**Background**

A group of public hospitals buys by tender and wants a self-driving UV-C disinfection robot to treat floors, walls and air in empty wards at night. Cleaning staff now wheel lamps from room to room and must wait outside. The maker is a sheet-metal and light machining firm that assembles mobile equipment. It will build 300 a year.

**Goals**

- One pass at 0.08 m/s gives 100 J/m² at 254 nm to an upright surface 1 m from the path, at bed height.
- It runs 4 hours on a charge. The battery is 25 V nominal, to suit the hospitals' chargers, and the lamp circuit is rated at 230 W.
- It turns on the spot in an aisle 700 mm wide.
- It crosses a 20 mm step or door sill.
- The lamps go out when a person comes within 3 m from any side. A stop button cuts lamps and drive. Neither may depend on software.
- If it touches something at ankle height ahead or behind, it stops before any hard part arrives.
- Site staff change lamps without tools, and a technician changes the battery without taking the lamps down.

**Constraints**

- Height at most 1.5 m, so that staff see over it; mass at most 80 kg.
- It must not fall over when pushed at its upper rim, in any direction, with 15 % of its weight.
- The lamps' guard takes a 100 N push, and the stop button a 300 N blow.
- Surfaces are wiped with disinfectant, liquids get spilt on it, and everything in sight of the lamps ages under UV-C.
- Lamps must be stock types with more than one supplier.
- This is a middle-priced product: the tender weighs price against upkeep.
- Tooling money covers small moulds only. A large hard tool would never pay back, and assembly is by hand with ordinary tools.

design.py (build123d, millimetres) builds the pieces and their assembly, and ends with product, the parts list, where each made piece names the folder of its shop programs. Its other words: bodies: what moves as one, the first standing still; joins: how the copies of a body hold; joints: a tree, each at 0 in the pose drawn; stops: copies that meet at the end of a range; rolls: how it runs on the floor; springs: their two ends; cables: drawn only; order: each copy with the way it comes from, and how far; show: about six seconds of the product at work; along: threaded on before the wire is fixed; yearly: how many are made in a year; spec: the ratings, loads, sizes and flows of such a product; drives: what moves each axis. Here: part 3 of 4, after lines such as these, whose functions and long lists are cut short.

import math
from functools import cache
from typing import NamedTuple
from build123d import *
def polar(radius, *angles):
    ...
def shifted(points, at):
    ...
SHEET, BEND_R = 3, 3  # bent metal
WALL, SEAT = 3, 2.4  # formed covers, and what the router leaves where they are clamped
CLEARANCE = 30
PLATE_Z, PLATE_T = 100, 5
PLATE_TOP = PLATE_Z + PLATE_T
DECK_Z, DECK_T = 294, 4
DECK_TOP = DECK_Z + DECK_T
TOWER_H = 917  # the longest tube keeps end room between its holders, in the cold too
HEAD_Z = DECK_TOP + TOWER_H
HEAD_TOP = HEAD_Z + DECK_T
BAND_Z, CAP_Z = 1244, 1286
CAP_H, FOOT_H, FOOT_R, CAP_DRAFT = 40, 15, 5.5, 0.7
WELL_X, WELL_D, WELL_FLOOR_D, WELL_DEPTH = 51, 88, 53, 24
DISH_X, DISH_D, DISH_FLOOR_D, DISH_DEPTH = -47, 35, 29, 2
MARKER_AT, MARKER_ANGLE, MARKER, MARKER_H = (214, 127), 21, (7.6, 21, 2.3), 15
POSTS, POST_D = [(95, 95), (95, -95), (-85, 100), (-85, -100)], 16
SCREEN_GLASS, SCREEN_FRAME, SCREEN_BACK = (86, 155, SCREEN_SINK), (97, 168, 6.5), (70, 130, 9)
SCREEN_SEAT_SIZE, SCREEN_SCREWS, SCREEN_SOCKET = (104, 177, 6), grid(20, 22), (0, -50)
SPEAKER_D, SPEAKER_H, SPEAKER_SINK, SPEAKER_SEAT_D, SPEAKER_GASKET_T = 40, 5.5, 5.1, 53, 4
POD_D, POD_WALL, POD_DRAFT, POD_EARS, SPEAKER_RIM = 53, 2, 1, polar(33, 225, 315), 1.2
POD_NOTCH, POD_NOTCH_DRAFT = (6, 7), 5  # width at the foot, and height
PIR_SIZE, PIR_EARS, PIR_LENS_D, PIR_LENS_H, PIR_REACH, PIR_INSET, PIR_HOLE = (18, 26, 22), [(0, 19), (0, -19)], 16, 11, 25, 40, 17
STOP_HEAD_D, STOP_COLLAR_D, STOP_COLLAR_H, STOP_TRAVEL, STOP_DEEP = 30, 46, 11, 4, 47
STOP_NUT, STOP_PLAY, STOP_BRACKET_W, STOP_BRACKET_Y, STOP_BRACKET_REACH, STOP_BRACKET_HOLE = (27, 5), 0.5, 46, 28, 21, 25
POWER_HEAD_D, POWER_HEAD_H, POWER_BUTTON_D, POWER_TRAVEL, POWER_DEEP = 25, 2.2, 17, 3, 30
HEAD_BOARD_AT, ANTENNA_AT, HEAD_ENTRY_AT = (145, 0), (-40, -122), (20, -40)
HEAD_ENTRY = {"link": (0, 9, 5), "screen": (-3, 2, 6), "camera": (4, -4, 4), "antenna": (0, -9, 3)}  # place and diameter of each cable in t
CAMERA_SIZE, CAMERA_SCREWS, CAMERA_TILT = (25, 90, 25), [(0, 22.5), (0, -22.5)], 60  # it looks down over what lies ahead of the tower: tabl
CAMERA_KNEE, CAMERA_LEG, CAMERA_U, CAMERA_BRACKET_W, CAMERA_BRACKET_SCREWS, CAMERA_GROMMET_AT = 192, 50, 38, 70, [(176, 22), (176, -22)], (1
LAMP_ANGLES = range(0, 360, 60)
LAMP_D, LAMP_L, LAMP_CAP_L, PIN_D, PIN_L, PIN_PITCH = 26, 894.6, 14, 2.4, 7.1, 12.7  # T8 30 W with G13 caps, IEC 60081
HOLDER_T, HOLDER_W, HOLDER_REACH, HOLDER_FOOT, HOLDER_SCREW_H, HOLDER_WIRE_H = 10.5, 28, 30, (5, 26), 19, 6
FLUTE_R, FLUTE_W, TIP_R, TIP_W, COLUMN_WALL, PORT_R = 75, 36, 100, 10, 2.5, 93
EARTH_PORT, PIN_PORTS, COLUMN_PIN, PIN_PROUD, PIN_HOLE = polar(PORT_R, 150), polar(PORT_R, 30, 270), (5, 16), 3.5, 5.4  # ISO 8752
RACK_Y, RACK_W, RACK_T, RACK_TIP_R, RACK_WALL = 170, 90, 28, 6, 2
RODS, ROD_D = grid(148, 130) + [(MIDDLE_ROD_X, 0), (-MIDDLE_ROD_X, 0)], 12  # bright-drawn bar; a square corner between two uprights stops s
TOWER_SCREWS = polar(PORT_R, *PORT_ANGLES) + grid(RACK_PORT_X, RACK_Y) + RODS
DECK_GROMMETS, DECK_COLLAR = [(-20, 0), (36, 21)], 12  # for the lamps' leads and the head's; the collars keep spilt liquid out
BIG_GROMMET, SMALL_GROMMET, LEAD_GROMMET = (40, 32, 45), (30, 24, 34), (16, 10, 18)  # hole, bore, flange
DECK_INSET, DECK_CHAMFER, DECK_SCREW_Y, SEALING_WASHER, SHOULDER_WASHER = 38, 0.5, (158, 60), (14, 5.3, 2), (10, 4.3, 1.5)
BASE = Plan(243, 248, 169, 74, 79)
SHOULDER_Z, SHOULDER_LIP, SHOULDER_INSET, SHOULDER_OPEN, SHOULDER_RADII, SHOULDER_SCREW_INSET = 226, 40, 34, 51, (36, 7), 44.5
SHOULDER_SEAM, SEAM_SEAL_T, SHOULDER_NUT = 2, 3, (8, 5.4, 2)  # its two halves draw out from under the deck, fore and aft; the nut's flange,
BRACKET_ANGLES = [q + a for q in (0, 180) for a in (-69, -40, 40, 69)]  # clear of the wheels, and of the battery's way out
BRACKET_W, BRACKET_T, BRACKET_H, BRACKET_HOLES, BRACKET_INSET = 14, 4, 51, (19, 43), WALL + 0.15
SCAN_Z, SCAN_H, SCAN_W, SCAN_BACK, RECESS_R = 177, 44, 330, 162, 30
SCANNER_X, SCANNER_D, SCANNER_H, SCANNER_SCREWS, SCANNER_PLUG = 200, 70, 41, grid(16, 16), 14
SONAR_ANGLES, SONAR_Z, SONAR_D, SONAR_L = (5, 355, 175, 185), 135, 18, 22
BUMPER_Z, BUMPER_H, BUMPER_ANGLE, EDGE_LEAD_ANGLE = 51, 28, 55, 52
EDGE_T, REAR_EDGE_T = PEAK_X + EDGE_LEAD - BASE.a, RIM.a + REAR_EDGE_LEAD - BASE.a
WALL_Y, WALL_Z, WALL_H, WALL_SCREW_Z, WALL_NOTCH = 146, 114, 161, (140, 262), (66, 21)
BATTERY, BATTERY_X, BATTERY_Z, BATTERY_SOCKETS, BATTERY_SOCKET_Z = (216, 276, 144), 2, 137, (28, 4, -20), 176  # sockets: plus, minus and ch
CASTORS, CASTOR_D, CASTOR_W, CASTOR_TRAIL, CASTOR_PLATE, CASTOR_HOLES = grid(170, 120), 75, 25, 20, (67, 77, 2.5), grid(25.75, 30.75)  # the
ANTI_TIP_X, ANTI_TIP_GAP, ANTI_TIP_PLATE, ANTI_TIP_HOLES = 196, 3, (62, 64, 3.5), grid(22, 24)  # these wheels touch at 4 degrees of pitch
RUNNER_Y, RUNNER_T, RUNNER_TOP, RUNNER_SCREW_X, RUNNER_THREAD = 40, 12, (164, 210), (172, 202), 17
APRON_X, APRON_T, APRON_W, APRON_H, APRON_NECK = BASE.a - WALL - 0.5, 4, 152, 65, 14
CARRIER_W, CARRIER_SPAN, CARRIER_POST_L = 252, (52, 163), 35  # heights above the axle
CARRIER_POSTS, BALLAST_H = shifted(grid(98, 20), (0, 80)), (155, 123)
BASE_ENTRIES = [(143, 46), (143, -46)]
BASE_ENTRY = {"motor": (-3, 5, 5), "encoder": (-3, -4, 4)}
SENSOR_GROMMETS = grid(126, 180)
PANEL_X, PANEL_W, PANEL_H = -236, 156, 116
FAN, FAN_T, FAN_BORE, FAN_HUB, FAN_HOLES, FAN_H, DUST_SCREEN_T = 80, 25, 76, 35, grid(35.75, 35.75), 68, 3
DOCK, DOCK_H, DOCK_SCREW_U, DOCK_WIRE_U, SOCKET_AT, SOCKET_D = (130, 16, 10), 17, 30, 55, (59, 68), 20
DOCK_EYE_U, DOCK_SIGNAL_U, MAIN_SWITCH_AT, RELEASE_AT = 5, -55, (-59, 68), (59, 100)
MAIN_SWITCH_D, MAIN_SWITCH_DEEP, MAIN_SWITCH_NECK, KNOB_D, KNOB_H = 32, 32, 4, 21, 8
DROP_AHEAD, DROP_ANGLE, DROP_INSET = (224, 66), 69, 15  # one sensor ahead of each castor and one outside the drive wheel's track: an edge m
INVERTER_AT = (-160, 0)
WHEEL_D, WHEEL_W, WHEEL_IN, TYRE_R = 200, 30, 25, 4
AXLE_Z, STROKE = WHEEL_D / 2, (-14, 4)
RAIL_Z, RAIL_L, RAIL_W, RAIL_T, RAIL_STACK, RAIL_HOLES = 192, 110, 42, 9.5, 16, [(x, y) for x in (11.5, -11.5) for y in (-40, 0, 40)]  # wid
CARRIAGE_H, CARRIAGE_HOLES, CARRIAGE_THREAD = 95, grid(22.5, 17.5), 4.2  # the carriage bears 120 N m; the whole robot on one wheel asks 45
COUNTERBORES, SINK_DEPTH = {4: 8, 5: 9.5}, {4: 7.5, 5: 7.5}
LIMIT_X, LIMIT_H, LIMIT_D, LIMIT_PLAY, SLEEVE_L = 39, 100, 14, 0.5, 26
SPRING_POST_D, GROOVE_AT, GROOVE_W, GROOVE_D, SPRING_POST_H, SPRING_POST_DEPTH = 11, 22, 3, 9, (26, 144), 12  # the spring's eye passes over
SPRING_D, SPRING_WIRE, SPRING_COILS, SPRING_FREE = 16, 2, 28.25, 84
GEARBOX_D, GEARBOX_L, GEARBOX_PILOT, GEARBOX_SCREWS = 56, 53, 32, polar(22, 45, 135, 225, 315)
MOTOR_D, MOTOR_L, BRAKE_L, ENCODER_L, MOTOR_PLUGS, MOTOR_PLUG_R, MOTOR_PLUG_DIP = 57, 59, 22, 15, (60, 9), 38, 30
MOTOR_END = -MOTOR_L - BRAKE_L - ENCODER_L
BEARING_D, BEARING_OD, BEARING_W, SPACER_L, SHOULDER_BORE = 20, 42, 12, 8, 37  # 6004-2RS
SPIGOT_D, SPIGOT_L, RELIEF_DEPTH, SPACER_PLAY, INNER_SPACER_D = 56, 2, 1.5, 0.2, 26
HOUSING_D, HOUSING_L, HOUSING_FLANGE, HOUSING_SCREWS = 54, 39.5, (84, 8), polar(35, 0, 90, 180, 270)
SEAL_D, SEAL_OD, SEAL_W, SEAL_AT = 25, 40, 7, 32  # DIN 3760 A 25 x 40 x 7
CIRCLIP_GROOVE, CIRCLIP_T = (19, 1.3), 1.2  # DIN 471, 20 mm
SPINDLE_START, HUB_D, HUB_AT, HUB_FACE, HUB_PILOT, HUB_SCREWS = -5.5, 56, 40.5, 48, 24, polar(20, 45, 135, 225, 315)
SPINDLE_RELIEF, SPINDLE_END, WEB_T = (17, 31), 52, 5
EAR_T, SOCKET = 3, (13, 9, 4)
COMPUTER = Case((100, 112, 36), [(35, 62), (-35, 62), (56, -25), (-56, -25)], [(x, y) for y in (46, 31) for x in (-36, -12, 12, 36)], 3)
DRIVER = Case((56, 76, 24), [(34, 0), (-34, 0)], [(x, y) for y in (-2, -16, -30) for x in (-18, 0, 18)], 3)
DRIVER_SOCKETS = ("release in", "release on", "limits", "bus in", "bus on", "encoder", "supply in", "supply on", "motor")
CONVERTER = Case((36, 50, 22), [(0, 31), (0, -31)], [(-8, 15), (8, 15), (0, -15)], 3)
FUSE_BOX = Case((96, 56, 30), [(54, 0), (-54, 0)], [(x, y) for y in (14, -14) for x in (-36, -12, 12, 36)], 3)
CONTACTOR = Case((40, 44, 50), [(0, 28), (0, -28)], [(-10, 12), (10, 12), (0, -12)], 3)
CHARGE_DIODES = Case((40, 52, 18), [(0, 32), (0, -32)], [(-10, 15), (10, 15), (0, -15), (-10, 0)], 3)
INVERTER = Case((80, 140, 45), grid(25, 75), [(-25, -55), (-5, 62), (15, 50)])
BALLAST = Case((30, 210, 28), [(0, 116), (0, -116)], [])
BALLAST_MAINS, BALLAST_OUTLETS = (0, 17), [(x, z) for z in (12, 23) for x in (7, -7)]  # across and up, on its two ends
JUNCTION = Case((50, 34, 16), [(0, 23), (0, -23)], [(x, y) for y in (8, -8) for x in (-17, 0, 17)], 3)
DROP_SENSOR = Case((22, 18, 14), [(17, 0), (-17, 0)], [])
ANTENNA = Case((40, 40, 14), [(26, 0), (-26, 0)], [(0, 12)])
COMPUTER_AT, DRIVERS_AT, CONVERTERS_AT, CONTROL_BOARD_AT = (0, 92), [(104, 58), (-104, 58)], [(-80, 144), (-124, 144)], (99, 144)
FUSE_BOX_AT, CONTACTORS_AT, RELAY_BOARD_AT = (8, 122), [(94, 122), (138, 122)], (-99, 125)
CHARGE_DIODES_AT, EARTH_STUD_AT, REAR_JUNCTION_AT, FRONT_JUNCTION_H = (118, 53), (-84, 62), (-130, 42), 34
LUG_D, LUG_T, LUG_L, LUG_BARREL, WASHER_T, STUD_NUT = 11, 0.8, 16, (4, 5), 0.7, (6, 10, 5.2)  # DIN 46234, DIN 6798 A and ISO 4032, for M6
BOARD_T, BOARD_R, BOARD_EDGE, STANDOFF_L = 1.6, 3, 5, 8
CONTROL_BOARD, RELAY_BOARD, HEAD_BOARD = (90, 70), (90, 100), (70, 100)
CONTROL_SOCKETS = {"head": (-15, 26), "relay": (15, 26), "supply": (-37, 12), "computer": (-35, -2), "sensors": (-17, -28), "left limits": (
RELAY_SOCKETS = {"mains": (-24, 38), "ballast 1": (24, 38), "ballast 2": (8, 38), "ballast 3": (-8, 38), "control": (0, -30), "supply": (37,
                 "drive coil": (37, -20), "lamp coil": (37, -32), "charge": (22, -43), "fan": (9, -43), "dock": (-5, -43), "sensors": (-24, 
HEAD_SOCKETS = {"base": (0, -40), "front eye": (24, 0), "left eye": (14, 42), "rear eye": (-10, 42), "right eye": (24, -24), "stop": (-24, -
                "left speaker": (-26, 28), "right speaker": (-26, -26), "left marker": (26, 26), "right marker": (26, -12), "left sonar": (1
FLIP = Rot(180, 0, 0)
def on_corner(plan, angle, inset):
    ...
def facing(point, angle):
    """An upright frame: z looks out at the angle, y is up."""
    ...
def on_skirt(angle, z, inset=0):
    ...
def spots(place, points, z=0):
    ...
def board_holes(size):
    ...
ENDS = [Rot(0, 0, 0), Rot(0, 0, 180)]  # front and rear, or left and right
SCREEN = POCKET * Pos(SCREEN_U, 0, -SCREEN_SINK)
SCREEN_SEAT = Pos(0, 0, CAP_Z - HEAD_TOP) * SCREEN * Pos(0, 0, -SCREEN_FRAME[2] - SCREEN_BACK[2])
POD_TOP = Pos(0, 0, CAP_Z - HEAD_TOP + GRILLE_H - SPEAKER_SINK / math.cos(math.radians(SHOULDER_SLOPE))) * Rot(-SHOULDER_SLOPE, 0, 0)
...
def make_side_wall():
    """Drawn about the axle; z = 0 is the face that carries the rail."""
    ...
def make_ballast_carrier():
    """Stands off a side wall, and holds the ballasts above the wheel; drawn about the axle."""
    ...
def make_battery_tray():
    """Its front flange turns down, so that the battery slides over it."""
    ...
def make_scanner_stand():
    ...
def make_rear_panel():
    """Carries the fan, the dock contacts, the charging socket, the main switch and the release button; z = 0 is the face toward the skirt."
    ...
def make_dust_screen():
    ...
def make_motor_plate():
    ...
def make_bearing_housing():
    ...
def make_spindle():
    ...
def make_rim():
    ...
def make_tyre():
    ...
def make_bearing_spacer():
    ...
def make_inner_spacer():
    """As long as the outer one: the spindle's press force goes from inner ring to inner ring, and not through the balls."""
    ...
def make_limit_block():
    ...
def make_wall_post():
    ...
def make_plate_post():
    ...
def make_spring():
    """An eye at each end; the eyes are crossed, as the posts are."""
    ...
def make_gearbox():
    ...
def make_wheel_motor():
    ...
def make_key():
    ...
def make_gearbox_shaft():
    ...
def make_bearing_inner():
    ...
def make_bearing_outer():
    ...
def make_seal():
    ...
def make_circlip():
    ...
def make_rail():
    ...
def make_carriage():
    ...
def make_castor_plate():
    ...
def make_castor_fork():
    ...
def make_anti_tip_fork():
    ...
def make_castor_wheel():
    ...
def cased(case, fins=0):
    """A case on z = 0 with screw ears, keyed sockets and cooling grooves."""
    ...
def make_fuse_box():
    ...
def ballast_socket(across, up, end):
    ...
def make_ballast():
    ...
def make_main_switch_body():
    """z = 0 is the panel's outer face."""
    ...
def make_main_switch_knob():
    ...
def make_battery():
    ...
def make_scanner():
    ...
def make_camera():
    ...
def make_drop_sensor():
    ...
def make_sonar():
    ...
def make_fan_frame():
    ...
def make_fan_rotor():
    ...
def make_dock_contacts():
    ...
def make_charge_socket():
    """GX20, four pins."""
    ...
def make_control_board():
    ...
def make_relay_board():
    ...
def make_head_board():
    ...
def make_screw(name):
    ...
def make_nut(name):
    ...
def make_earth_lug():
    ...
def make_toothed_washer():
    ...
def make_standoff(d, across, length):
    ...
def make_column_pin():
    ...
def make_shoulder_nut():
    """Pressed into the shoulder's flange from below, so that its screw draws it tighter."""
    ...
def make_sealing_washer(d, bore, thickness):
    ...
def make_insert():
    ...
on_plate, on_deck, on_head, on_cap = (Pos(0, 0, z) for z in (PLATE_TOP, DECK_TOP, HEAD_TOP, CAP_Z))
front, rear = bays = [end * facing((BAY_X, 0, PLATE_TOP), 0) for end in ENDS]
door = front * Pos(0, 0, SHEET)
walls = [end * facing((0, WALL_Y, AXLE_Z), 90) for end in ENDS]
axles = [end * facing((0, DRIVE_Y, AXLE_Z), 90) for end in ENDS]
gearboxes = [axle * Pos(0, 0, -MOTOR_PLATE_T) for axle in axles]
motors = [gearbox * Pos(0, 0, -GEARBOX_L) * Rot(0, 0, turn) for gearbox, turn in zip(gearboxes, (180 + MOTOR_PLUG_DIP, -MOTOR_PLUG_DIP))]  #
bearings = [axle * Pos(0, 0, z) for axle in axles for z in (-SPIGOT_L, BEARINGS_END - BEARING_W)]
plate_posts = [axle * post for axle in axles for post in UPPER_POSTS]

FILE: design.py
springs = [wall * Pos(x, h - (GROOVE_D + SPRING_WIRE) / 2, GROOVE_AT) * Rot(-90, 0, 0) for wall in walls for x, h in LOWER_POSTS]
castors = spots(Pos(0, 0, PLATE_Z), CASTORS)
castor_axles = [p * Pos(-CASTOR_TRAIL, 0, CASTOR_D / 2 - PLATE_Z) * Rot(90, 0, 0) for p in castors]
aprons = [end * Pos(0, 0, PLATE_Z) for end in ENDS]
anti_tips = [p * Pos(ANTI_TIP_X, 0, -APRON_T) for p in aprons]
anti_tip_axles = [end * Pos(ANTI_TIP_X, 0, ANTI_TIP_GAP + CASTOR_D / 2) * Rot(90, 0, 0) for end in ENDS]
panel = facing((PANEL_X, 0, PLATE_TOP), 180)
fan = panel * Pos(0, FAN_H, -SHEET - FAN_T)
charge_socket = panel * Pos(*SOCKET_AT, -SHEET)
main_switch, release = panel * Pos(*MAIN_SWITCH_AT), panel * Pos(*RELEASE_AT)
carriers = [wall * Pos(0, 0, CARRIER_POST_L) for wall in walls]
ballasts = [carriers[k] * Pos(0, h, SHEET) * Rot(0, 0, turn) for k, h, turn in ((0, BALLAST_H[0], 90), (0, BALLAST_H[1], 90), (1, BALLAST_H[1], -90))]  # mains to the rear
junctions = [on_plate * FRONT_JUNCTION, rear * Pos(*REAR_JUNCTION_AT)]
computer, fuse_box, inverter, antenna = door * Pos(*COMPUTER_AT), rear * Pos(*FUSE_BOX_AT), on_plate * Pos(*INVERTER_AT), on_head * Pos(*ANTENNA_AT)
drivers, converters, contactors = spots(door, DRIVERS_AT), spots(door, CONVERTERS_AT), spots(rear, CONTACTORS_AT)
charge_diodes, earth_stud = rear * Pos(*CHARGE_DIODES_AT), rear * Pos(*EARTH_STUD_AT)
earth_seats = [earth_stud, Pos(*EARTH_PORT[0], DECK_Z) * FLIP * Rot(0, 0, 90), on_head * Pos(*EARTH_PORT[0])]
stud_nut = earth_stud * Pos(0, 0, WASHER_T + LUG_T)
earth_lugs = [earth_stud * Pos(0, 0, WASHER_T), stud_nut * Pos(0, 0, STUD_NUT[2]) * ENDS[1], earth_seats[1] * Pos(0, 0, WASHER_T)]
base_entries = [Pos(*BASE_ENTRIES[0], PLATE_Z), Pos(*BASE_ENTRIES[1], PLATE_TOP) * FLIP]

drop_sensors = [Pos(0, 0, PLATE_Z) * p * FLIP for p in DROPS]
column_pins = spots(on_deck, PIN_PORTS, -PIN_PROUD) + spots(on_deck, PIN_PORTS, TOWER_H + PIN_PROUD - COLUMN_PIN[1])
sonars, head_sonars = [on_skirt(a, SONAR_Z) for a in SONAR_ANGLES], [on_head * p for p in HEAD_SONARS]
shoulders = [end * Pos(0, 0, SHOULDER_Z) for end in ENDS]
scanner, camera = Pos(SCANNER_X, 0, SCAN_Z), Pos(0, 0, HEAD_Z) * CAMERA_SEAT
control_board, relay_board, head_board = boards = [face * Pos(*at, STANDOFF_L) for face, at in ((door, CONTROL_BOARD_AT), (rear, RELAY_BOARD_AT), (on_head, HEAD_BOARD_AT))]
board_posts = [p for place, size in zip(boards, (CONTROL_BOARD, RELAY_BOARD, HEAD_BOARD)) for p in spots(place, board_holes(size))]
lamps = spots(on_deck, polar(FLUTE_R + HOLDER_REACH, *LAMP_ANGLES), TOWER_H / 2)
lamps = [p * Rot(0, 0, a) for p, a in zip(lamps, LAMP_ANGLES)]
holders, eyes, pods = [on_deck * p for p in HOLDERS], [on_head * p for p in EYES], [on_head * p for p in PODS]
markers = [Pos(0, 0, CAP_Z - 1.5) * p for p in MARKERS]
screen, stop, power = on_cap * SCREEN, on_cap * Pos(WELL_X, 0, CAP_H - WELL_DEPTH), on_cap * Pos(DISH_X, 0, CAP_H - DISH_DEPTH)


def from_below(z, points):
    return [p * FLIP for p in spots(Pos(0, 0, z), points)]


def from_behind(faces, points, depth):
    return [p * FLIP for face in faces for p in spots(face, points, -depth)]


# Screws of frame, drive units and tower that have no lock nut go in with medium thread locker, which the joins leave out
# The screws that pass up through the deck are bedded in silicone, which the joins leave out
SCREWS = {
    "Castor screw": ("ISO7380 M8x20", from_below(PLATE_Z - CASTOR_PLATE[2], CASTOR_SCREWS)),
    "Anti-tip screw": ("ISO7380 M6x12", from_below(PLATE_Z - APRON_T - ANTI_TIP_PLATE[2], ANTI_TIP_SCREWS)),
    "Foot screw": ("ISO7380 M5x10", from_below(PLATE_Z, FOOT_SCREWS)),
    "Bracket screw": ("ISO7380 M5x8", spots(on_plate, BRACKET_SCREWS, BRACKET_T)),
    "Bar screw": ("ISO7380 M5x10", spots(on_plate, BAR_SCREWS, PLATE_T)),
    "Frame screw": ("ISO7380 M5x10", [p for bay in bays for p in spots(bay, WALL_SCREWS)]),
    "Tray screw": ("ISO7380 M3x6", [p for bay, points in zip(bays, BATTERY_TRAY_SCREWS) for p in spots(bay, points)]),  # they end flush, clear of the battery
    "Door screw": ("ISO7380 M5x12", spots(door, DOOR_SCREWS)),
    "Battery screw": ("ISO7380 M6x12", spots(door, BATTERY_SCREWS)),
    "Runner screw": ("ISO7380 M5x20", spots(on_plate, RUNNER_SCREWS)),
    "Stand screw": ("ISO7380 M5x10", from_below(PLATE_Z, STAND_SCREWS + PANEL_SCREWS)),
    "Rail screw": ("ISO4762 M4x10", [p for wall in walls for p in spots(wall, RAIL_SCREWS, RAIL_T - 4.5)]),
    "Carriage screw": ("ISO4762 M4x8", [p for axle in axles for p in spots(axle, CARRIAGE_SCREWS, -SINK_DEPTH[4])]),
    "Gearbox screw": ("ISO4762 M5x12", [p for axle in axles for p in spots(axle, GEARBOX_SCREWS, -SINK_DEPTH[5])]),
    "Housing screw": ("ISO4762 M5x16", [p for axle in axles for p in spots(axle, HOUSING_SCREWS, HOUSING_FLANGE[1])]),
    "Wheel screw": ("ISO7380 M5x12", [p for axle in axles for p in spots(axle, HUB_SCREWS, HUB_FACE + WEB_T)]),
    "Wall post screw": ("ISO7380 M6x12", from_behind(walls, LIMITS + LOWER_POSTS, SHEET)),
    "Plate post screw": ("ISO7380 M5x35", [p * Pos(0, 0, SLEEVE_L) for p in plate_posts]),
    "Unit screw": ("ISO7380 M3x6", spots(door, FRONT_EARS, EAR_T) + spots(rear, REAR_EARS, EAR_T) + spots(junctions[0], JUNCTION.ears, EAR_T)),
    "Ballast screw": ("ISO7380 M4x8", [p for ballast in ballasts for p in spots(ballast, BALLAST.ears, EAR_T)]),
    "Earth screw": ("ISO7380 M6x20", [earth_stud * Pos(0, 0, -SHEET) * FLIP, earth_seats[1] * Pos(0, 0, WASHER_T + LUG_T), earth_seats[2] * Pos(0, 0, WASHER_T)]),
    "Floor screw": ("ISO7380 M4x8", spots(on_plate, FLOOR_EARS, EAR_T)),
    "Sensor screw": ("ISO7380 M4x6", from_below(PLATE_Z - EAR_T, DROP_EARS)),
    "Board screw": ("ISO7380 M3x6", [p * Pos(0, 0, BOARD_T) for p in board_posts]),
    "Scanner screw": ("ISO4762 M3x10", from_below(SCAN_Z - WALL - SHEET, shifted(SCANNER_SCREWS, (SCANNER_X, 0)))),
    "Fan screw": ("ISO7380 M4x30", [p * FLIP for p in spots(fan, FAN_HOLES)]),
    "Dock screw": ("ISO7380 M4x8", [p * FLIP for p in spots(panel, [(DOCK_SCREW_U, DOCK_H), (-DOCK_SCREW_U, DOCK_H)], -SHEET)]),
    "Carrier screw": ("ISO7380 M4x8", [p for carrier in carriers for p in spots(carrier, CARRIER_POSTS, SHEET)]),
    "Tower screw": ("ISO7380 M6x16", from_below(DECK_Z, TOWER_SCREWS) + spots(on_head, TOWER_SCREWS)),
    "Holder screw": ("TAPPING 2.9x9.5", [p * Pos(HOLDER_FOOT[0], 0, HOLDER_SCREW_H) * Rot(0, 90, 0) for p in holders]),
    "Deck screw": ("ISO7380 M5x12", spots(on_deck, DECK_SCREWS, SEALING_WASHER[2])),
    "Shoulder screw": ("ISO7380 M4x12", spots(on_deck, SHOULDER_SCREWS, SHOULDER_WASHER[2])),
    "Cover screw": ("ISO7380 M4x8", from_below(HEAD_Z - SEAT, TRAY_SCREWS) + from_below(HEAD_Z - SHEET, CAMERA_BRACKET_SCREWS)),
    "Skirt screw": ("ISO7380 M4x8", [on_skirt(a, PLATE_TOP + h) for a in BRACKET_ANGLES for h in BRACKET_HOLES]),
    "Head screw": ("ISO7380 M4x8", spots(on_head, HEAD_EARS, EAR_T)),
    "Screen screw": ("ISO7380 M3x8", [p * FLIP for p in spots(on_head * SCREEN_SEAT, SCREEN_SCREWS, -SHEET)]),
    "Camera screw": ("ISO7380 M3x8", from_behind([camera], CAMERA_SCREWS, SHEET)),
    "Post screw": ("ISO7380 M5x12", from_below(HEAD_Z, POSTS)),
}
NUTS = {
    "Castor nut": ("ISO7040 M8", spots(on_plate, CASTOR_SCREWS)),
    "Frame nut": ("CLINCH M5", from_behind(bays, WALL_SCREWS, 2 * SHEET)),
    "Door nut": ("CLINCH M5", from_behind([front], DOOR_SCREWS, 2 * SHEET)),
    "Earth nut": ("ISO7040 M6", [stud_nut * Pos(0, 0, STUD_NUT[2] + LUG_T)]),
    "Deck nut": ("CLINCH M5", from_below(DECK_Z - SHEET, DECK_SCREWS)),
    "Foot nut": ("CLINCH M5", spots(on_plate, STAND_SCREWS + PANEL_SCREWS + FOOT_SCREWS, SHEET)),
    "Fan nut": ("CLINCH M4", spots(panel * Pos(0, FAN_H), FAN_HOLES)),
    "Ballast nut": ("CLINCH M4", from_behind(ballasts, BALLAST.ears, SHEET)),
}


def copies(piece, places):
    return [p * piece for p in places]


def screws(name):
    return copies(make_screw(SCREWS[name][0]), SCREWS[name][1])


def nuts(name):
    return copies(make_nut(NUTS[name][0]), NUTS[name][1])


if __name__ == "__main__":
    assembly = Compound(children=[
        Pos(0, 0, PLATE_Z) * make_base_plate(),  # Base plate-1
        front * make_front_bulkhead(),  # Front bulkhead-1
        rear * make_rear_bulkhead(),  # Rear bulkhead-1
        Pos(0, 0, BATTERY_Z) * make_battery_tray(),  # Battery tray-1
        Pos(BATTERY_X, 0, BATTERY_Z) * make_battery(),  # Battery-1
        door * make_battery_door(),  # Battery door-1
        *copies(make_side_bar(), [on_plate * end for end in ENDS]),  # Side bar
        *copies(make_cable_entry(SMALL_GROMMET, PLATE_T, BASE_ENTRY), base_entries),  # Base cable entry
        *copies(make_grommet(LEAD_GROMMET, PLATE_T), spots(Pos(0, 0, PLATE_Z), SENSOR_GROMMETS)),  # Sensor grommet
        *copies(make_castor_plate(), castors),  # Castor plate
        *copies(make_castor_fork(), castors),  # Castor fork
        *copies(make_castor_wheel(), castor_axles),  # Castor wheel
        *copies(make_apron(), aprons),  # Apron
        *copies(make_anti_tip_fork(), anti_tips),  # Anti-tip fork
        *copies(make_castor_wheel(), anti_tip_axles),  # Anti-tip wheel
        *copies(make_step_runner(), [Pos(0, s * RUNNER_Y) for s in (1, -1)]),  # Step runner
        *copies(make_side_wall(), walls),  # Side wall
        *copies(make_rail(), [wall * Pos(0, RAIL_Z - AXLE_Z) for wall in walls]),  # Rail
        *copies(make_carriage(), [wall * Pos(0, CARRIAGE_H) for wall in walls]),  # Carriage
        *copies(make_motor_plate(), axles),  # Motor plate
        *copies(make_limit_block(), [p for wall in walls for p in spots(wall, LIMITS)]),  # Limit block
        *copies(make_wall_post(), [p for wall in walls for p in spots(wall, LOWER_POSTS)]),  # Wall post
        *copies(make_plate_post(), plate_posts),  # Plate post
        *copies(make_spring(), springs),  # Spring
        *copies(make_gearbox(), gearboxes),  # Gearbox
        *copies(make_wheel_motor(), motors),  # Wheel motor
        *copies(make_gearbox_shaft(), gearboxes),  # Gearbox shaft
        *copies(make_key(), gearboxes),  # Key
        *copies(make_bearing_housing(), axles),  # Bearing housing
        *copies(make_bearing_outer(), bearings),  # Bearing outer ring
        *copies(make_bearing_inner(), bearings),  # Bearing inner ring
        *copies(make_bearing_spacer(), [p * Pos(0, 0, BEARING_W - SPIGOT_L) for p in axles]),  # Bearing spacer
        *copies(make_inner_spacer(), [p * Pos(0, 0, BEARING_W - SPIGOT_L) for p in axles]),  # Inner spacer
        *copies(make_seal(), [p * Pos(0, 0, SEAL_AT) for p in axles]),  # Shaft seal
        *copies(make_spindle(), axles),  # Spindle
        *copies(make_circlip(), [p * Pos(0, 0, -SPIGOT_L - CIRCLIP_T) for p in axles]),  # Circlip
        *copies(make_rim(), axles),  # Rim
        *copies(make_tyre(), [p * Pos(0, 0, WHEEL_IN + WHEEL_W / 2) for p in axles]),  # Tyre
        computer * cased(COMPUTER, fins=12),  # Computer-1
        *copies(cased(DRIVER), drivers),  # Motor driver
        converters[0] * cased(CONVERTER, fins=5),  # Computer converter-1
        converters[1] * cased(CONVERTER, fins=5),  # Logic converter-1
        fuse_box * make_fuse_box(),  # Fuse box-1
        *copies(cased(CONTACTOR), contactors),  # Contactor
        charge_diodes * cased(CHARGE_DIODES),  # Charge diodes-1
        inverter * cased(INVERTER, fins=10),  # Inverter-1
        *copies(make_standoff(4, 7, CARRIER_POST_L), [p for wall in walls for p in spots(wall, CARRIER_POSTS)]),  # Carrier post
        *copies(make_ballast_carrier(), carriers),  # Ballast carrier
        *copies(make_ballast(), ballasts),  # Ballast
        *copies(cased(JUNCTION), junctions),  # Sensor junction
        *copies(make_toothed_washer(), earth_seats),  # Earth washer
        *copies(make_earth_lug(), earth_lugs),  # Earth lug
        stud_nut * make_panel_nut(*STUD_NUT),  # Stud nut-1
        control_board * make_control_board(),  # Control board-1
        relay_board * make_relay_board(),  # Relay board-1
        head_board * make_head_board(),  # Head board-1
        *copies(make_standoff(3, 5.5, STANDOFF_L), [p * Pos(0, 0, -STANDOFF_L) for p in board_posts]),  # Standoff
        on_plate * make_scanner_stand(),  # Scanner stand-1
        Pos(0, 0, SCAN_Z - WALL) * make_recess_floor(),  # Recess floor-1
        Pos(0, 0, SCAN_Z) * make_recess_wall(),  # Recess wall-1
        Pos(0, 0, SCAN_Z + SCAN_H) * make_recess_roof(),  # Recess roof-1
        scanner * make_scanner(),  # Laser scanner-1
        *copies(make_drop_sensor(), drop_sensors),  # Drop sensor
        panel * make_rear_panel(),  # Rear panel-1
        fan * make_fan_frame(),  # Fan frame-1
        fan * make_fan_rotor(),  # Fan rotor-1
        panel * Pos(0, FAN_H) * make_dust_screen(),  # Dust screen-1
        panel * Pos(0, DOCK_H) * make_dock_contacts(),  # Dock contacts-1
        charge_socket * make_charge_socket(),  # Charging socket-1
        panel * Pos(*SOCKET_AT) * make_panel_nut(SOCKET_D, 23, 2),  # Socket nut-1
        main_switch * make_main_switch_body(),  # Main switch body-1
        main_switch * make_main_switch_knob(),  # Main switch knob-1
        main_switch * make_panel_nut(22, 26, 3),  # Main switch nut-1
        release * make_power_body(),  # Release button body-1
        release * make_power_button(),  # Release button-1
        release * Pos(0, 0, -SHEET) * FLIP * make_panel_nut(22, 25, 3),  # Release button nut-1
        *copies(make_skirt_bracket(), [on_skirt(a, PLATE_TOP, BRACKET_INSET) for a in BRACKET_ANGLES]),  # Skirt bracket
        Pos(0, 0, CLEARANCE) * make_front_skirt(),  # Front skirt-1
        ENDS[1] * Pos(0, 0, CLEARANCE) * make_rear_skirt(),  # Rear skirt-1
        Pos(0, 0, BUMPER_Z) * make_safety_edge(EDGE_T),  # Safety edge-1
        ENDS[1] * Pos(0, 0, BUMPER_Z) * make_safety_edge(REAR_EDGE_T),  # Rear bumper-1
        *copies(make_sonar(), sonars),  # Ultrasonic sensor
        *copies(make_panel_nut(SONAR_D, 22, 4), [p * Pos(0, 0, -WALL - 0.5) * FLIP for p in sonars]),  # Sensor nut
        Pos(0, 0, DECK_Z) * make_deck(),  # Deck-1
        *copies(make_base_shoulder(), shoulders),  # Base shoulder
        *copies(make_seam_seal(), [p * Pos(SHOULDER_SEAM / 2 - SEAM_SEAL_T, 0) for p in shoulders]),  # Seam seal
        *copies(make_shoulder_nut(), from_below(DECK_Z - SEAT, SHOULDER_SCREWS)),  # Shoulder nut
        *copies(make_sealing_washer(*SHOULDER_WASHER), spots(on_deck, SHOULDER_SCREWS)),  # Shoulder washer
        *copies(make_grommet(BIG_GROMMET, DECK_T, DECK_COLLAR), spots(Pos(0, 0, DECK_Z), DECK_GROMMETS)),  # Deck grommet
        on_deck * make_column(),  # Column-1
        *copies(make_column_pin(), column_pins),  # Column pin
        *copies(make_sealing_washer(*SEALING_WASHER), spots(on_deck, DECK_SCREWS)),  # Sealing washer
        *copies(make_side_rack(), [on_deck * end * Pos(0, RACK_Y) for end in ENDS]),  # Side rack
        *copies(make_guard_rod(), spots(on_deck, RODS)),  # Guard rod
        *copies(make_lamp_holder(), holders),  # Lamp holder
        *copies(make_tube(), lamps),  # Lamp tube
        *copies(make_tube_cap(), [p * turn * Pos(0, 0, -LAMP_L / 2) for p in lamps for turn in (Rot(0, 0, 0), FLIP)]),  # Lamp cap
        Pos(0, 0, HEAD_Z) * make_head_plate(),  # Head plate-1
        Pos(*HEAD_ENTRY_AT, HEAD_Z) * make_cable_entry(BIG_GROMMET, DECK_T, HEAD_ENTRY),  # Head cable entry-1
        Pos(0, 0, HEAD_Z - SEAT) * make_head_tray(),  # Head tray-1
        Pos(0, 0, HEAD_Z) * make_camera_bracket(),  # Camera bracket-1
        camera * make_camera(),  # Depth camera-1
        Pos(*CAMERA_GROMMET_AT, HEAD_Z) * make_grommet(LEAD_GROMMET, DECK_T),  # Camera grommet-1
        *copies(make_person_sensor(), eyes),  # Person sensor
        *copies(make_head_sonar(), head_sonars),  # Head sonar
        antenna * cased(ANTENNA),  # Antenna-1
        *copies(make_speaker_pod(), pods),  # Speaker pod
        *copies(make_speaker(), [p * POD_TOP for p in pods]),  # Speaker
        *copies(make_speaker_gasket(), [p * POD_TOP for p in pods]),  # Speaker gasket
        on_head * make_stop_bracket(),  # Stop bracket-1
        on_head * make_screen_bracket(),  # Screen bracket-1
        screen * make_screen(),  # Screen-1
        screen * make_screen_glass(),  # Screen glass-1
        screen * make_screen_gasket(),  # Screen gasket-1
        Pos(0, 0, BAND_Z) * make_band(),  # Band-1
        *copies(make_marker_light(), markers),  # Marker light
        on_cap * make_peak_plate(),  # Peak plate-1
        on_cap * make_cap(),  # Cap-1
        *copies(make_cap_post(), spots(on_head, POSTS)),  # Cap post
        *copies(make_insert(), from_below(HEAD_TOP, POSTS)),  # Post insert
        stop * make_stop_body(),  # Stop button body-1
        stop * make_stop_head(),  # Stop button head-1
        stop * Pos(0, 0, -SEAT) * FLIP * make_panel_nut(22, *STOP_NUT),  # Stop button nut-1
        power * make_power_body(),  # Power button body-1
        power * make_power_button(),  # Power button-1
        power * Pos(0, 0, -SEAT) * FLIP * make_panel_nut(22, 25, 3),  # Power button nut-1
        *screws("Castor screw"),  # Castor screw
        *screws("Anti-tip screw"),  # Anti-tip screw
        *screws("Foot screw"),  # Foot screw
        *screws("Bracket screw"),  # Bracket screw
        *screws("Bar screw"),  # Bar screw
        *screws("Frame screw"),  # Frame screw
        *screws("Tray screw"),  # Tray screw
        *screws("Door screw"),  # Door screw
        *screws("Battery screw"),  # Battery screw
        *screws("Runner screw"),  # Runner screw
        *screws("Stand screw"),  # Stand screw
        *screws("Rail screw"),  # Rail screw
        *screws("Carriage screw"),  # Carriage screw
        *screws("Gearbox screw"),  # Gearbox screw
        *screws("Housing screw"),  # Housing screw
        *screws("Wheel screw"),  # Wheel screw
        *screws("Wall post screw"),  # Wall post screw
        *screws("Plate post screw"),  # Plate post screw
        *screws("Unit screw"),  # Unit screw
        *screws("Ballast screw"),  # Ballast screw
        *screws("Earth screw"),  # Earth screw
        *screws("Floor screw"),  # Floor screw
        *screws("Sensor screw"),  # Sensor screw
        *screws("Board screw"),  # Board screw
        *screws("Scanner screw"),  # Scanner screw
        *screws("Fan screw"),  # Fan screw
        *screws("Dock screw"),  # Dock screw
        *screws("Carrier screw"),  # Carrier screw
        *screws("Tower screw"),  # Tower screw
        *screws("Holder screw"),  # Holder screw
        *screws("Deck screw"),  # Deck screw
        *screws("Shoulder screw"),  # Shoulder screw
        *screws("Cover screw"),  # Cover screw
        *screws("Skirt screw"),  # Skirt screw
        *screws("Head screw"),  # Head screw
        *screws("Screen screw"),  # Screen screw
        *screws("Camera screw"),  # Camera screw
        *screws("Post screw"),  # Post screw
        *nuts("Castor nut"),  # Castor nut
        *nuts("Frame nut"),  # Frame nut
        *nuts("Door nut"),  # Door nut
        *nuts("Earth nut"),  # Earth nut
        *nuts("Deck nut"),  # Deck nut
        *nuts("Foot nut"),  # Foot nut
        *nuts("Fan nut"),  # Fan nut
        *nuts("Ballast nut"),  # Ballast nut
    ])


# Copies by name

def nos(name, first, last=None):
    return [f"{name}-{n}" for n in range(first, (last or first) + 1)]


def of_side(k, *kinds):
    """The copies on the left (k = 0) or right (k = 1), from names with their count on one side."""
    return [c for name, count in kinds for c in nos(name, k * count + 1, (k + 1) * count)]


def xyz(place, *offset):
    return [round(v, 3) for v in (place * Pos(*offset or (0, 0, 0))).position]


def way(place, *direction):
    return [round(v, 4) + 0.0 for v in (place * Pos(*direction or (0, 0, 1))).position - place.position]


SIDES, END_NAMES = ("left", "right"), ("front", "rear")
CORNERS = ("rear left", "front left", "rear right", "front right")


# Harness

OVER_BATTERY, UNDER_DECK, OVER_BALLASTS, OVER_PLATE, HEAD_LANE = 285.5, 290, 274, 123, 1252  # the lanes in which the cables lie
BEHIND_RECESS, BESIDE_RECESS, BEHIND_STAND, BEHIND_INVERTER, LAMP_LANE_R, LAMP_LANE_PITCH, DROP_LEAD_H = 153, 174, 159, -204, 60, 3.3, 11

BEND = 3.3  # bend radius in cable diameters
to = dict


def socket(place, case, k):
    return place * Pos(*case.sockets[k], case.size[2] + SOCKET[2])


def header(place, sockets):
    return {name: place * Pos(x, y, BOARD_T) for name, (x, y) in sockets.items()}


def lead(d, colour, start, end, *moves, body="frame"):
    """A cable from socket to socket. A move is a length straight out of the first socket, or the coordinates that change."""
    corners = [start.position]
    for move in moves:
        x, y, z = corners[-1]
        corners.append(Vector(move.get("x", x), move.get("y", y), move.get("z", z)) if isinstance(move, dict) else corners[-1] + Vector(way(start)) * move)
    axis = Vector(way(end))
    before = end.position + axis * (corners[-1] - end.position).dot(axis)
    corners += [before] * ((before - corners[-1]).length > 0.1) + [end.position]
    ways = [(q - p).normalized() for p, q in zip(corners, corners[1:])]
    points = [(corners[0], ways[0])]
    for corner, into, out in zip(corners[1:], ways, ways[1:]):
        turn = math.radians(into.get_angle(out))
        tangent, middle = BEND * d * math.tan(turn / 2), (out - into).normalized() * BEND * d * (1 / math.cos(turn / 2) - 1)
        points += [(corner - into * tangent, into), (corner + middle, (into + out).normalized()), (corner + out * tangent, out)]
    points.append((corners[-1], ways[-1]))
    return {"d": d, "finish": f"{colour} plastic", "through": [[body if k == 0 else "frame", [round(v, 2) for v in p], [round(v, 3) for v in w]] for k, (p, w) in enumerate(points)]}


fuses = [socket(fuse_box, FUSE_BOX, k) for k in range(8)]
ports = [socket(computer, COMPUTER, k) for k in range(8)]
lamp_switch, drive_switch = ([socket(p, CONTACTOR, k) for k in range(3)] for p in contactors)
diodes = [socket(charge_diodes, CHARGE_DIODES, k) for k in range(4)]
lug_ends = [p * Pos(LUG_L, 0, LUG_BARREL[0] / 2) * Rot(0, 90, 0) for p in earth_lugs]
twelve_volts, five_volts = ([socket(p, CONVERTER, k) for k in range(3)] for p in converters)
left_driver, right_driver = ({name: socket(p, DRIVER, k) for k, name in enumerate(DRIVER_SOCKETS)} for p in drivers)
front_box, rear_box = ([socket(p, JUNCTION, k) for k in range(6)] for p in junctions)
control, relay, head = header(control_board, CONTROL_SOCKETS), header(relay_board, RELAY_SOCKETS), header(head_board, HEAD_SOCKETS)
battery_plus, battery_minus, battery_charge = (Pos(BATTERY_X + 8 - BATTERY[0] / 2, y, BATTERY_SOCKET_Z) * Rot(0, -90, 0) for y in BATTERY_SOCKETS)
switch_in, switch_out = (main_switch * Pos(0, v, -SHEET - MAIN_SWITCH_DEEP) * FLIP for v in (-8, 8))
release_in, release_out = (release * Pos(0, v, -POWER_DEEP) * FLIP for v in (-5, 5))
right_ballast, lower_ballast, upper_ballast = (p * ballast_socket(*BALLAST_MAINS, -1) * Pos(0, 0, SOCKET[2]) for p in ballasts[::-1])
lamp_outlets = [p * ballast_socket(*at, 1) * Pos(0, 0, SOCKET[2]) for p in ballasts for at in BALLAST_OUTLETS]
sonar_backs = [p * Pos(0, 0, -SONAR_L) * FLIP for p in sonars]
screen_socket = screen * Pos(*SCREEN_SOCKET, -SCREEN_FRAME[2] - SCREEN_BACK[2] - SOCKET[2]) * FLIP
camera_socket = camera * Pos(0, -CAMERA_SIZE[1] / 2 - SOCKET[2], CAMERA_SIZE[2] / 2) * Rot(90, 0, 0)
eye_sockets, sonar_sockets = ([p * Pos(0, 0, PIR_SIZE[2] + SOCKET[2]) for p in places] for places in (eyes, head_sonars))


def near(place, length):
    return dict(zip("xyz", xyz(place, 0, 0, length)))


def over(place, x, y):
    return dict(zip("xy", xyz(place, x, y, 0)))


def motor_leads(k):
    """Power with the brake's two cores, and encoder; each hangs in a loop that takes up the stroke."""
    motor, encoder = (xyz(base_entries[k], *BASE_ENTRY[name][:2], 0) for name in ("motor", "encoder"))
    power_plug, encoder_plug = (motors[k] * Pos(0, 0, MOTOR_END + h) * Rot(0, 90, 0) * Pos(0, 0, MOTOR_PLUG_R) for h in MOTOR_PLUGS)
    power_socket, encoder_socket = ((left_driver, right_driver)[k][name] for name in ("motor", "encoder"))
    return [lead(5, "orange", power_plug, power_socket, 30, to(x=100, y=motor[1], z=46), to(x=motor[0]), to(z=OVER_PLATE), to(x=180), near(power_socket, 34), body=f"{SIDES[k]} carrier"),
            lead(4, "green", encoder_plug, encoder_socket, 30, to(x=100, y=encoder[1], z=46), to(x=encoder[0]), to(z=OVER_PLATE + 3), to(x=188), near(encoder_socket, 28), body=f"{SIDES[k]} carrier")]


def driver_link(d, colour, name, reach):
    """From the right driver on to the left one, behind the scanner's stand."""
    start, end = right_driver[f"{name} on"], left_driver[f"{name} in"]
    return lead(d, colour, start, end, reach, to(x=BEHIND_STAND, y=-36), to(y=36), near(end, reach))


def lamp_lead(n):
    """A holder's own lead is threaded through the column and the deck before its plug is crimped on; it is plugged in at the side of the base, with the covers off."""
    start, (pair, upper) = lamp_outlets[n], divmod(n, 2)
    lamp, row = (3, 2, 1, 0, 4, 5)[pair], round((lamp_outlets[0].position.Z - start.position.Z) / 15)
    end = holders[lamp + len(lamps) * upper] * Pos(0, 0, HOLDER_WIRE_H) * Rot(0, -90, 0)
    (x, y), = polar(LAMP_LANE_R, LAMP_ANGLES[lamp])
    return lead(3, "white", start, end, 10 + row * LAMP_LANE_PITCH, to(y=start.position.Y - 17 * (row == 0), z=OVER_BALLASTS + row * LAMP_LANE_PITCH),  # the top row turns back on a slant
                to(x=DECK_GROMMETS[0][0] + (2 * row + pair % 2 - 3.5) * LAMP_LANE_PITCH), to(y=math.copysign(WALL_Y, start.position.Y), z=UNDER_DECK),
                to(y=math.copysign(2, start.position.Y)), to(z=DECK_TOP + 28 + 12 * upper), to(x=x, y=y, z=DECK_TOP + 28 + 120 * upper))


def up_the_column(name):
    """The moves from the front bay to the head."""
    (x0, y0), (x1, y1), (x, y) = DECK_GROMMETS[1], HEAD_ENTRY_AT, HEAD_ENTRY[name][:2]
    return to(y=y0 + y, z=OVER_BATTERY), to(x=x0 + x), to(z=DECK_TOP + 40), to(x=x1 + x, y=y1 + y, z=HEAD_Z - 50)


def drop_leads(k, port, *moves):
    """From the sensor ahead of a castor along the rim to the one beside it, and from there up to the junction."""
    end, s, (ahead, beside) = ENDS[k // 2], (1, -1)[k % 2], drop_sensors[2 * k:2 * k + 2]
    (length, width, _), (x, y) = DROP_SENSOR.size, SENSOR_GROMMETS[1]
    into = beside * Pos(-length / 2, 0, DROP_LEAD_H) * Rot(0, -90, 0)
    return [lead(3, "grey", ahead * Pos(length / 2, 0, DROP_LEAD_H) * Rot(0, 90, 0), into, 20, *[over(end, *on_corner(BASE, s * a, DROP_INSET)) for a in (22, 36, 50)], near(into, 18)),
            lead(3, "grey", beside * Pos(0, -s * width / 2, DROP_LEAD_H) * Rot(s * 90, 0, 0), port, 6, over(end, x, s * (y + 2)), to(z=OVER_PLATE), *moves)]


def edge_lead(angle, grommet, port, *moves):
    """Like the sonars' leads, it has slack to be plugged with the skirt held a hand's breadth away."""
    return lead(3, "grey", on_skirt(angle, BUMPER_Z) * FLIP, port, 22, to(x=grommet[0], y=grommet[1] - 2), to(z=OVER_PLATE + 30), *moves)


CABLES = [
    lead(5, "red", battery_plus, switch_in, to(x=-150), near(switch_in, 18)),
    lead(5, "red", switch_out, fuses[4], 18),
    lead(5, "black", battery_minus, fuses[5], to(x=-168)),
    lead(6, "red", charge_socket * Pos(0, 0, -11) * FLIP, diodes[0], to(x=-201)),
    lead(6, "red", panel * Pos(DOCK_WIRE_U, DOCK_H) * FLIP, diodes[2], to(x=-212), to(y=diodes[2].position.Y), near(diodes[2], 28)),
    lead(6, "red", diodes[1], battery_charge, to(x=-158), to(x=-170, y=-100, z=195), to(y=-70)),
    lead(3, "grey", diodes[3], relay["charge"], to(x=-156), to(y=-70, z=182)),
    lead(3, "grey", panel * Pos(DOCK_SIGNAL_U, DOCK_H) * FLIP, relay["dock"], to(x=-214), near(relay["dock"], 70)),
    lead(6, "red", fuses[2], drive_switch[0], to(x=-203)),
    lead(6, "red", drive_switch[1], right_driver["supply in"], to(x=-193), to(x=-170, y=-35, z=OVER_BATTERY), to(x=156), to(x=168, y=-BESIDE_RECESS, z=258), to(z=right_driver["supply in"].position.Z)),
    driver_link(6, "red", "supply", 46),
    lead(3, "blue", fuses[6], release_in, to(x=-188)),
    lead(3, "blue", release_out, right_driver["release in"], 11, to(z=250), to(x=-176, y=-21, z=OVER_BATTERY), to(x=175), to(x=181, y=-BESIDE_RECESS, z=255), to(z=right_driver["release in"].position.Z)),
    driver_link(3, "blue", "release", 26),
    lead(3, "yellow", control["left limits"], left_driver["limits"], to(x=168), to(y=BESIDE_RECESS), to(z=left_driver["limits"].position.Z)),
    lead(3, "yellow", control["right limits"], right_driver["limits"], to(x=196), to(y=-BESIDE_RECESS), to(z=right_driver["limits"].position.Z)),
    *motor_leads(0), *motor_leads(1),
    lead(6, "red", fuses[3], lamp_switch[0], to(x=-190)),
    lead(6, "red", lamp_switch[1], socket(inverter, INVERTER, 0), to(x=-191), to(z=177)),
    lead(5, "orange", socket(inverter, INVERTER, 1), relay["mains"], 22, to(x=-182, y=relay["mains"].position.Y, z=235)),
    lead(5, "orange", relay["ballast 1"], right_ballast, to(x=-162), to(y=-160)),
    lead(5, "orange", relay["ballast 2"], lower_ballast, to(x=-162)),
    lead(5, "orange", relay["ballast 3"], upper_ballast, to(x=-162)),
    lead(3, "green-yellow", lug_ends[0], socket(inverter, INVERTER, 2), 10),
    lead(3, "green-yellow", lug_ends[1], lug_ends[2], 10, to(x=-143, z=172), to(y=152, z=180), to(z=277), to(y=19)),
    *[lamp_lead(n) for n in range(len(lamp_outlets))],
    lead(4, "red", fuses[0], relay["supply"], to(x=-166)),
    lead(3, "blue", relay["drive coil"], drive_switch[2], to(x=-174), to(x=-182, y=30, z=228), to(y=-110)),
    lead(3, "blue", relay["lamp coil"], lamp_switch[2], to(x=-160), to(x=-181, y=-20, z=192)),
    lead(3, "blue", facing((PANEL_X + FAN_T, FAN / 2, PLATE_TOP + FAN_H + 27), 90), relay["fan"], to(y=relay["fan"].position.Y), near(relay["fan"], 60)),
    lead(4, "red", fuses[1], twelve_volts[1], to(x=-176), to(y=-27, z=OVER_BATTERY), to(x=160)),
    lead(4, "red", twelve_volts[0], five_volts[1], to(x=158)),
    lead(4, "yellow", twelve_volts[2], ports[0], to(x=172)),
    lead(4, "yellow", five_volts[2], control["supply"], to(x=192)),
    lead(5, "grey", relay["control"], control["relay"], to(x=-149), to(y=37, z=OVER_BATTERY), to(x=160)),
    lead(4, "grey", ports[3], control["computer"], to(x=172)),
    lead(4, "grey", ports[4], right_driver["bus in"], to(x=175), to(y=-BESIDE_RECESS), to(z=right_driver["bus in"].position.Z)),
    driver_link(4, "grey", "bus", 38),
    lead(4, "black", ports[6], scanner * FLIP, to(x=179), to(y=BESIDE_RECESS), to(z=159)),
    *drop_leads(0, front_box[5], to(x=202, y=100)), *drop_leads(1, front_box[3], to(x=202, y=-100)),
    *drop_leads(2, rear_box[5], to(x=BEHIND_INVERTER, y=-100), to(y=rear_box[5].position.Y), near(rear_box[5], 30)), *drop_leads(3, rear_box[3], to(x=-155, y=180)),
    edge_lead(EDGE_LEAD_ANGLE, SENSOR_GROMMETS[1], front_box[4], to(x=160, y=165), to(x=222, y=70, z=OVER_PLATE)),
    edge_lead(180 - EDGE_LEAD_ANGLE, SENSOR_GROMMETS[0], rear_box[4], to(x=-170, y=195), to(x=-195, y=165, z=OVER_PLATE)),
    lead(3, "grey", sonar_backs[0], front_box[1], 12, to(z=165), to(x=226, y=50)),
    lead(3, "grey", sonar_backs[1], front_box[0], 12, to(z=165), to(x=226, y=-50)),
    lead(3, "grey", sonar_backs[2], rear_box[0], 25, to(y=115, z=215), to(y=150)),
    lead(3, "grey", sonar_backs[3], rear_box[1], 17.5, to(y=70), to(x=-185, y=105, z=150)),
    lead(5, "grey", front_box[2], control["sensors"], 22, to(y=60), to(x=BEHIND_RECESS, y=control["sensors"].position.Y, z=160)),
    lead(5, "grey", rear_box[2], relay["sensors"], 25),
    lead(5, "grey", control["head"], head["base"], to(x=168), *up_the_column("link"), to(z=HEAD_LANE)),
    lead(6, "black", ports[2], screen_socket, to(x=181), *up_the_column("screen"), to(z=HEAD_LANE - 3), near(screen_socket, 38)),
    lead(4, "black", ports[5], camera_socket, to(x=187), *up_the_column("camera"), to(z=HEAD_LANE - 12), over(on_head, *CAMERA_GROMMET_AT), to(z=camera_socket.position.Z)),
    lead(3, "black", ports[1], socket(antenna, ANTENNA, 0), to(x=172), *up_the_column("antenna"), to(z=HEAD_LANE + 6)),
    lead(3, "grey", eye_sockets[0], head["front eye"], to(z=HEAD_LANE + 4)),
    *[lead(3, "grey", eye_sockets[k], head[name], to(z=HEAD_LANE + 4), to(x=45)) for k, name in ((1, "left eye"), (3, "right eye"))],
    lead(3, "grey", eye_sockets[2], head["rear eye"], to(z=HEAD_LANE + 4), to(x=-130, y=50)),
    *[lead(3, "grey", start, head[f"{side} sonar"], to(z=HEAD_LANE + 8)) for start, side in zip(sonar_sockets, SIDES)],
    # the cap's leads lie in loops, and are plugged with the cap held above the head
    lead(4, "yellow", stop * Pos(0, 0, -STOP_DEEP) * FLIP, head["stop"], to(z=HEAD_LANE - 17), to(x=-20), to(y=-80), to(x=60), near(head["stop"], 24)),
    lead(4, "grey", power * Pos(0, 0, -POWER_DEEP) * FLIP, head["power"], to(z=HEAD_LANE - 5), to(y=85), to(x=60), to(x=100, y=50, z=HEAD_LANE + 2), near(head["power"], 24)),
    *[lead(2.5, "black", marker * Pos(0, 0, -MARKER_H) * FLIP, head[f"{side} marker"], to(z=HEAD_LANE + 8), to(x=130, y=s * 160), to(y=s * 90)) for marker, side, s in zip(markers, SIDES, (1, -1))],
    *[lead(2.5, "black", pod * POD_TOP * Pos(0, 0, SPEAKER_RIM - SPEAKER_H) * FLIP, head[f"{side} speaker"],
           12, to(z=HEAD_TOP + POD_NOTCH[1] / 2), to(y=s * 130), to(x=60, y=s * 75, z=HEAD_LANE - 6)) for pod, side, s in zip(pods, SIDES, (1, -1))]]


# Order of assembly

ABOVE, BELOW, AHEAD, BEHIND = [0, 0, 1], [0, 0, -1], [1, 0, 0], [-1, 0, 0]
WALL_NUTS = [[(1, 2), (7, 8)], [(3, 4), (5, 6)]]  # the frame nuts of the left and the right side wall
BALLAST_NUTS = [(1, 4), (5, 6)]


def put(names, side=None, travel=0):
    return {"put": names, "from": side, "travel": travel} if side else {"put": names}


def each(name, places, travel, direction=(0, 0, 1), first=1):
    """Steps for copies that each come along their own axis; those that come the same way share a step."""
    steps = {}
    for n, place in enumerate(places, first):
        steps.setdefault(tuple(way(place, *direction)), []).append(f"{name}-{n}")
    return [put(names, list(side), travel) for side, names in steps.items()]


def screwed(name, first=1, last=None, travel=0):
    kind, places = SCREWS[name]
    return each(name, places[first - 1:last], travel or float(kind.split("x")[1]) + 5, first=first)


def nutted(name, first=1, last=None):
    return each(name, NUTS[name][1][first - 1:last], 16, first=first)


def group(name, *steps):
    return {"group": name, "steps": list(steps)}


def drive_unit_steps(k):
    out, back, side = way(axles[k]), way(axles[k], 0, 0, -1), SIDES[k]

    def own(*kinds):
        return of_side(k, *kinds)

    def screws_of(name, count):
        return screwed(name, k * count + 1, (k + 1) * count)

    inboard, outboard = ([f"Bearing {ring} ring-{2 * k + n}" for ring in ("outer", "inner")] for n in (1, 2))
    return [
        group(f"{side} hub", put(own(("Bearing housing", 1))), put(outboard, back, 40), put(own(("Bearing spacer", 1), ("Inner spacer", 1)), back, 30),
              put(inboard, back, 20), put(own(("Shaft seal", 1)), out, 12), put(own(("Spindle", 1)), out, 55), put(own(("Circlip", 1)), back, 8)),
        group(f"{side} wheel", put(own(("Rim", 1))), put(own(("Tyre", 1)), out, 60)),
        group(f"{side} gear motor", put(own(("Gearbox", 1), ("Wheel motor", 1), ("Gearbox shaft", 1))), put(own(("Key", 1)), way(axles[k], 1, 0, 0), 30)),
        group(f"{side} motor plate", put(own(("Motor plate", 1))), *each("Plate post", plate_posts[2 * k:2 * k + 2], 20, first=2 * k + 1), *screws_of("Plate post screw", 2)),
        group(f"{side} ballast carrier", put(own(("Ballast carrier", 1))), *nutted("Ballast nut", *BALLAST_NUTS[k])),
        group(f"{side} drive unit", put(own(("Side wall", 1))), *[step for n in WALL_NUTS[k] for step in nutted("Frame nut", *n)], *nutted("Door nut", 2 * k + 1, 2 * k + 2),
              put(own(("Rail", 1), ("Carrier post", 4)), out, 50), *screws_of("Rail screw", 6), put(own(("Carriage", 1)), ABOVE, 150),
              put(own(("Limit block", 2), ("Wall post", 2)), out, 40), *screws_of("Wall post screw", 4),
              put([f"@{side} motor plate"], out, 40), *screws_of("Carriage screw", 4), put([f"@{side} gear motor"], back, 60), *screws_of("Gearbox screw", 4),
              put([f"@{side} hub"], out, 40), *screws_of("Housing screw", 4), put(own(("Spring", 2)), out, 70),
              put([f"@{side} ballast carrier"], out, 60), *screws_of("Carrier screw", 4), put([f"@{side} wheel"], out, 60), *screws_of("Wheel screw", 4)),
        put([f"@{side} drive unit"], ABOVE, 320)]


def shoulder_steps(k):
    name = f"{END_NAMES[k]} shoulder"
    return [group(name, put([f"Base shoulder-{k + 1}"]), put(nos("Shoulder nut", 4 * k + 1, 4 * k + 4), BELOW, 80), put([f"Seam seal-{k + 1}"], way(shoulders[k], -1, 0, 0), 10)),
            put([f"@{name}"], way(shoulders[k], 1, 0, 0), 270)]


def upright_steps():
    """Each upright is held and screwed before the next is taken."""
    return [group("column", put(["Column-1"]), put(nos("Column pin", 1, 2), BELOW, 20), put(nos("Column pin", 3, 4), ABOVE, 20),
                  *each("Lamp holder", holders, 40, (1, 0, 0)), *screwed("Holder screw")),
            put(["@column"], ABOVE, 30), *screwed("Tower screw", 1, 3),
            *[step for n in (1, 2) for step in (put([f"Side rack-{n}"], ABOVE, 920), *screwed("Tower screw", 2 * n + 2, 2 * n + 3))],
            *[step for n in range(1, len(RODS) + 1) for step in (put([f"Guard rod-{n}"], ABOVE, 920), *screwed("Tower screw", n + 7, n + 7))]]


def lamp_step(k):
    """A quarter turn brings the pins in line with the slots; the tube then passes between the racks and rods."""
    out = Vector(way(lamps[k], 1, 0, 0))
    path = [out * 23, Vector(math.copysign(30, out.X), math.copysign(200, out.Y), 0) if abs(out.Y) > 0.1 else out * 200 + Vector(0, 180, 0)]
    return {"put": [f"Lamp tube-{k + 1}", *nos("Lamp cap", 2 * k + 1, 2 * k + 2)], "turn": {"at": xyz(lamps[k]), "axis": ABOVE, "angle": 90}, "path": [xyz(Pos(move)) for move in path]}


def skirt_steps(name, sensors):
    return [put([name]), *[step for n in sensors for step in (put([f"Ultrasonic sensor-{n}"], way(sonars[n - 1]), 30), put([f"Sensor nut-{n}"], way(sonars[n - 1], 0, 0, -1), 25))]]


ORDER = [
    put(["Base plate-1"]),
    group("rear bulkhead", put(["Rear bulkhead-1"]), *nutted("Deck nut", 3, 6), *nutted("Foot nut", 9)), put(["@rear bulkhead"], ABOVE, 60), *screwed("Foot screw", 5),
    *drive_unit_steps(0), *drive_unit_steps(1), *screwed("Frame screw", 5), put(["Battery tray-1"], ABOVE, 180), *screwed("Tray screw", 5),
    group("front bulkhead", put(["Front bulkhead-1"]), *nutted("Deck nut", 1, 2), *nutted("Foot nut", 5, 8)), put(["@front bulkhead"], AHEAD, 160),
    *screwed("Frame screw", 1, 4), *screwed("Tray screw", 1, 4), *screwed("Foot screw", 1, 4),
    *[put([f"Castor {part}-{n}" for part in ("plate", "fork", "wheel")], BELOW, 20) for n in range(1, 5)], *screwed("Castor screw"), *nutted("Castor nut"),
    put(nos("Apron", 1, 2), BELOW, 110), *[put([f"Anti-tip fork-{n}", f"Anti-tip wheel-{n}"], BELOW, 110) for n in (1, 2)], *screwed("Anti-tip screw"),
    put(nos("Base cable entry", 1, 2) + nos("Sensor grommet", 1, 4), ABOVE, 20), put(nos("Drop sensor", 1, len(DROPS)), BELOW, 110), *screwed("Sensor screw"),
    put(nos("Step runner", 1, 2), BELOW, 110), *screwed("Runner screw"),
    *screwed("Earth screw", 1, 1), *[put([name], BEHIND, 30) for name in ("Earth washer-1", "Earth lug-1", "Stud nut-1")],
    {"put": ["Inverter-1"], "path": [[0, 0, 8], [-30, 0, 0], [0, 0, 200]]}, *screwed("Floor screw"),
    put([*nos("Skirt bracket", 1, 8), *nos("Side bar", 1, 2)], ABOVE, 200), *screwed("Bracket screw"), *screwed("Bar screw"),
    put(["Fuse box-1", *nos("Contactor", 1, 2), "Charge diodes-1", "Sensor junction-2", *nos("Standoff", 5, 8)], BEHIND, 60), *screwed("Unit screw", len(FRONT_EARS) + 1, len(FRONT_EARS + REAR_EARS), 60),
    put(["Relay board-1"], BEHIND, 130), *screwed("Board screw", 5, 8), *each("Ballast", ballasts, 70), *screwed("Ballast screw"),
    group("rear panel", put(["Rear panel-1"]), *nutted("Foot nut", 3, 4), *nutted("Fan nut"), put(["Fan frame-1", "Fan rotor-1"], AHEAD, 30), *screwed("Fan screw"),
          put(["Charging socket-1"], AHEAD, 50), put(["Main switch body-1", "Main switch knob-1"], AHEAD, 50), put(["Release button body-1", "Release button-1"], BEHIND, 50),
          put(["Release button nut-1"], AHEAD, 50), put(["Dust screen-1", "Dock contacts-1", "Socket nut-1", "Main switch nut-1"], BEHIND, 20), *screwed("Dock screw")),
    put(["@rear panel"], ABOVE, 200), *screwed("Stand screw", 3),
    group("camera", put(["Camera bracket-1"]), put(["Depth camera-1"], way(camera), 30), *screwed("Camera screw")),
    group("head floor", put(["Head tray-1"]), put(["Head plate-1"], ABOVE, 40), *screwed("Cover screw", 1, 8), put(["Head cable entry-1", "Camera grommet-1"], ABOVE, 40),
          put(["@camera"], BELOW, 60), *screwed("Cover screw", 9)),
    group("tower", put(["Deck-1"]), put(nos("Deck grommet", 1, 2), ABOVE, 30), *upright_steps(),
          put(["@head floor"], ABOVE, 60), *screwed("Tower screw", len(TOWER_SCREWS) + 1),
          put(["Earth washer-2"], BELOW, 10), put(["Earth lug-3"], BELOW, 10), put(["Earth washer-3"], ABOVE, 40), *screwed("Earth screw", 2)),
    put(["@tower"], ABOVE, 100), put(nos("Sealing washer", 1, 6), ABOVE, 20), *screwed("Deck screw", 1, 6), put(["Earth lug-2"], BEHIND, 30), put(["Earth nut-1"], BEHIND, 30),
    # battery and door go in under the standing tower, and come out the same way
    put(["Battery-1"], AHEAD, 370),
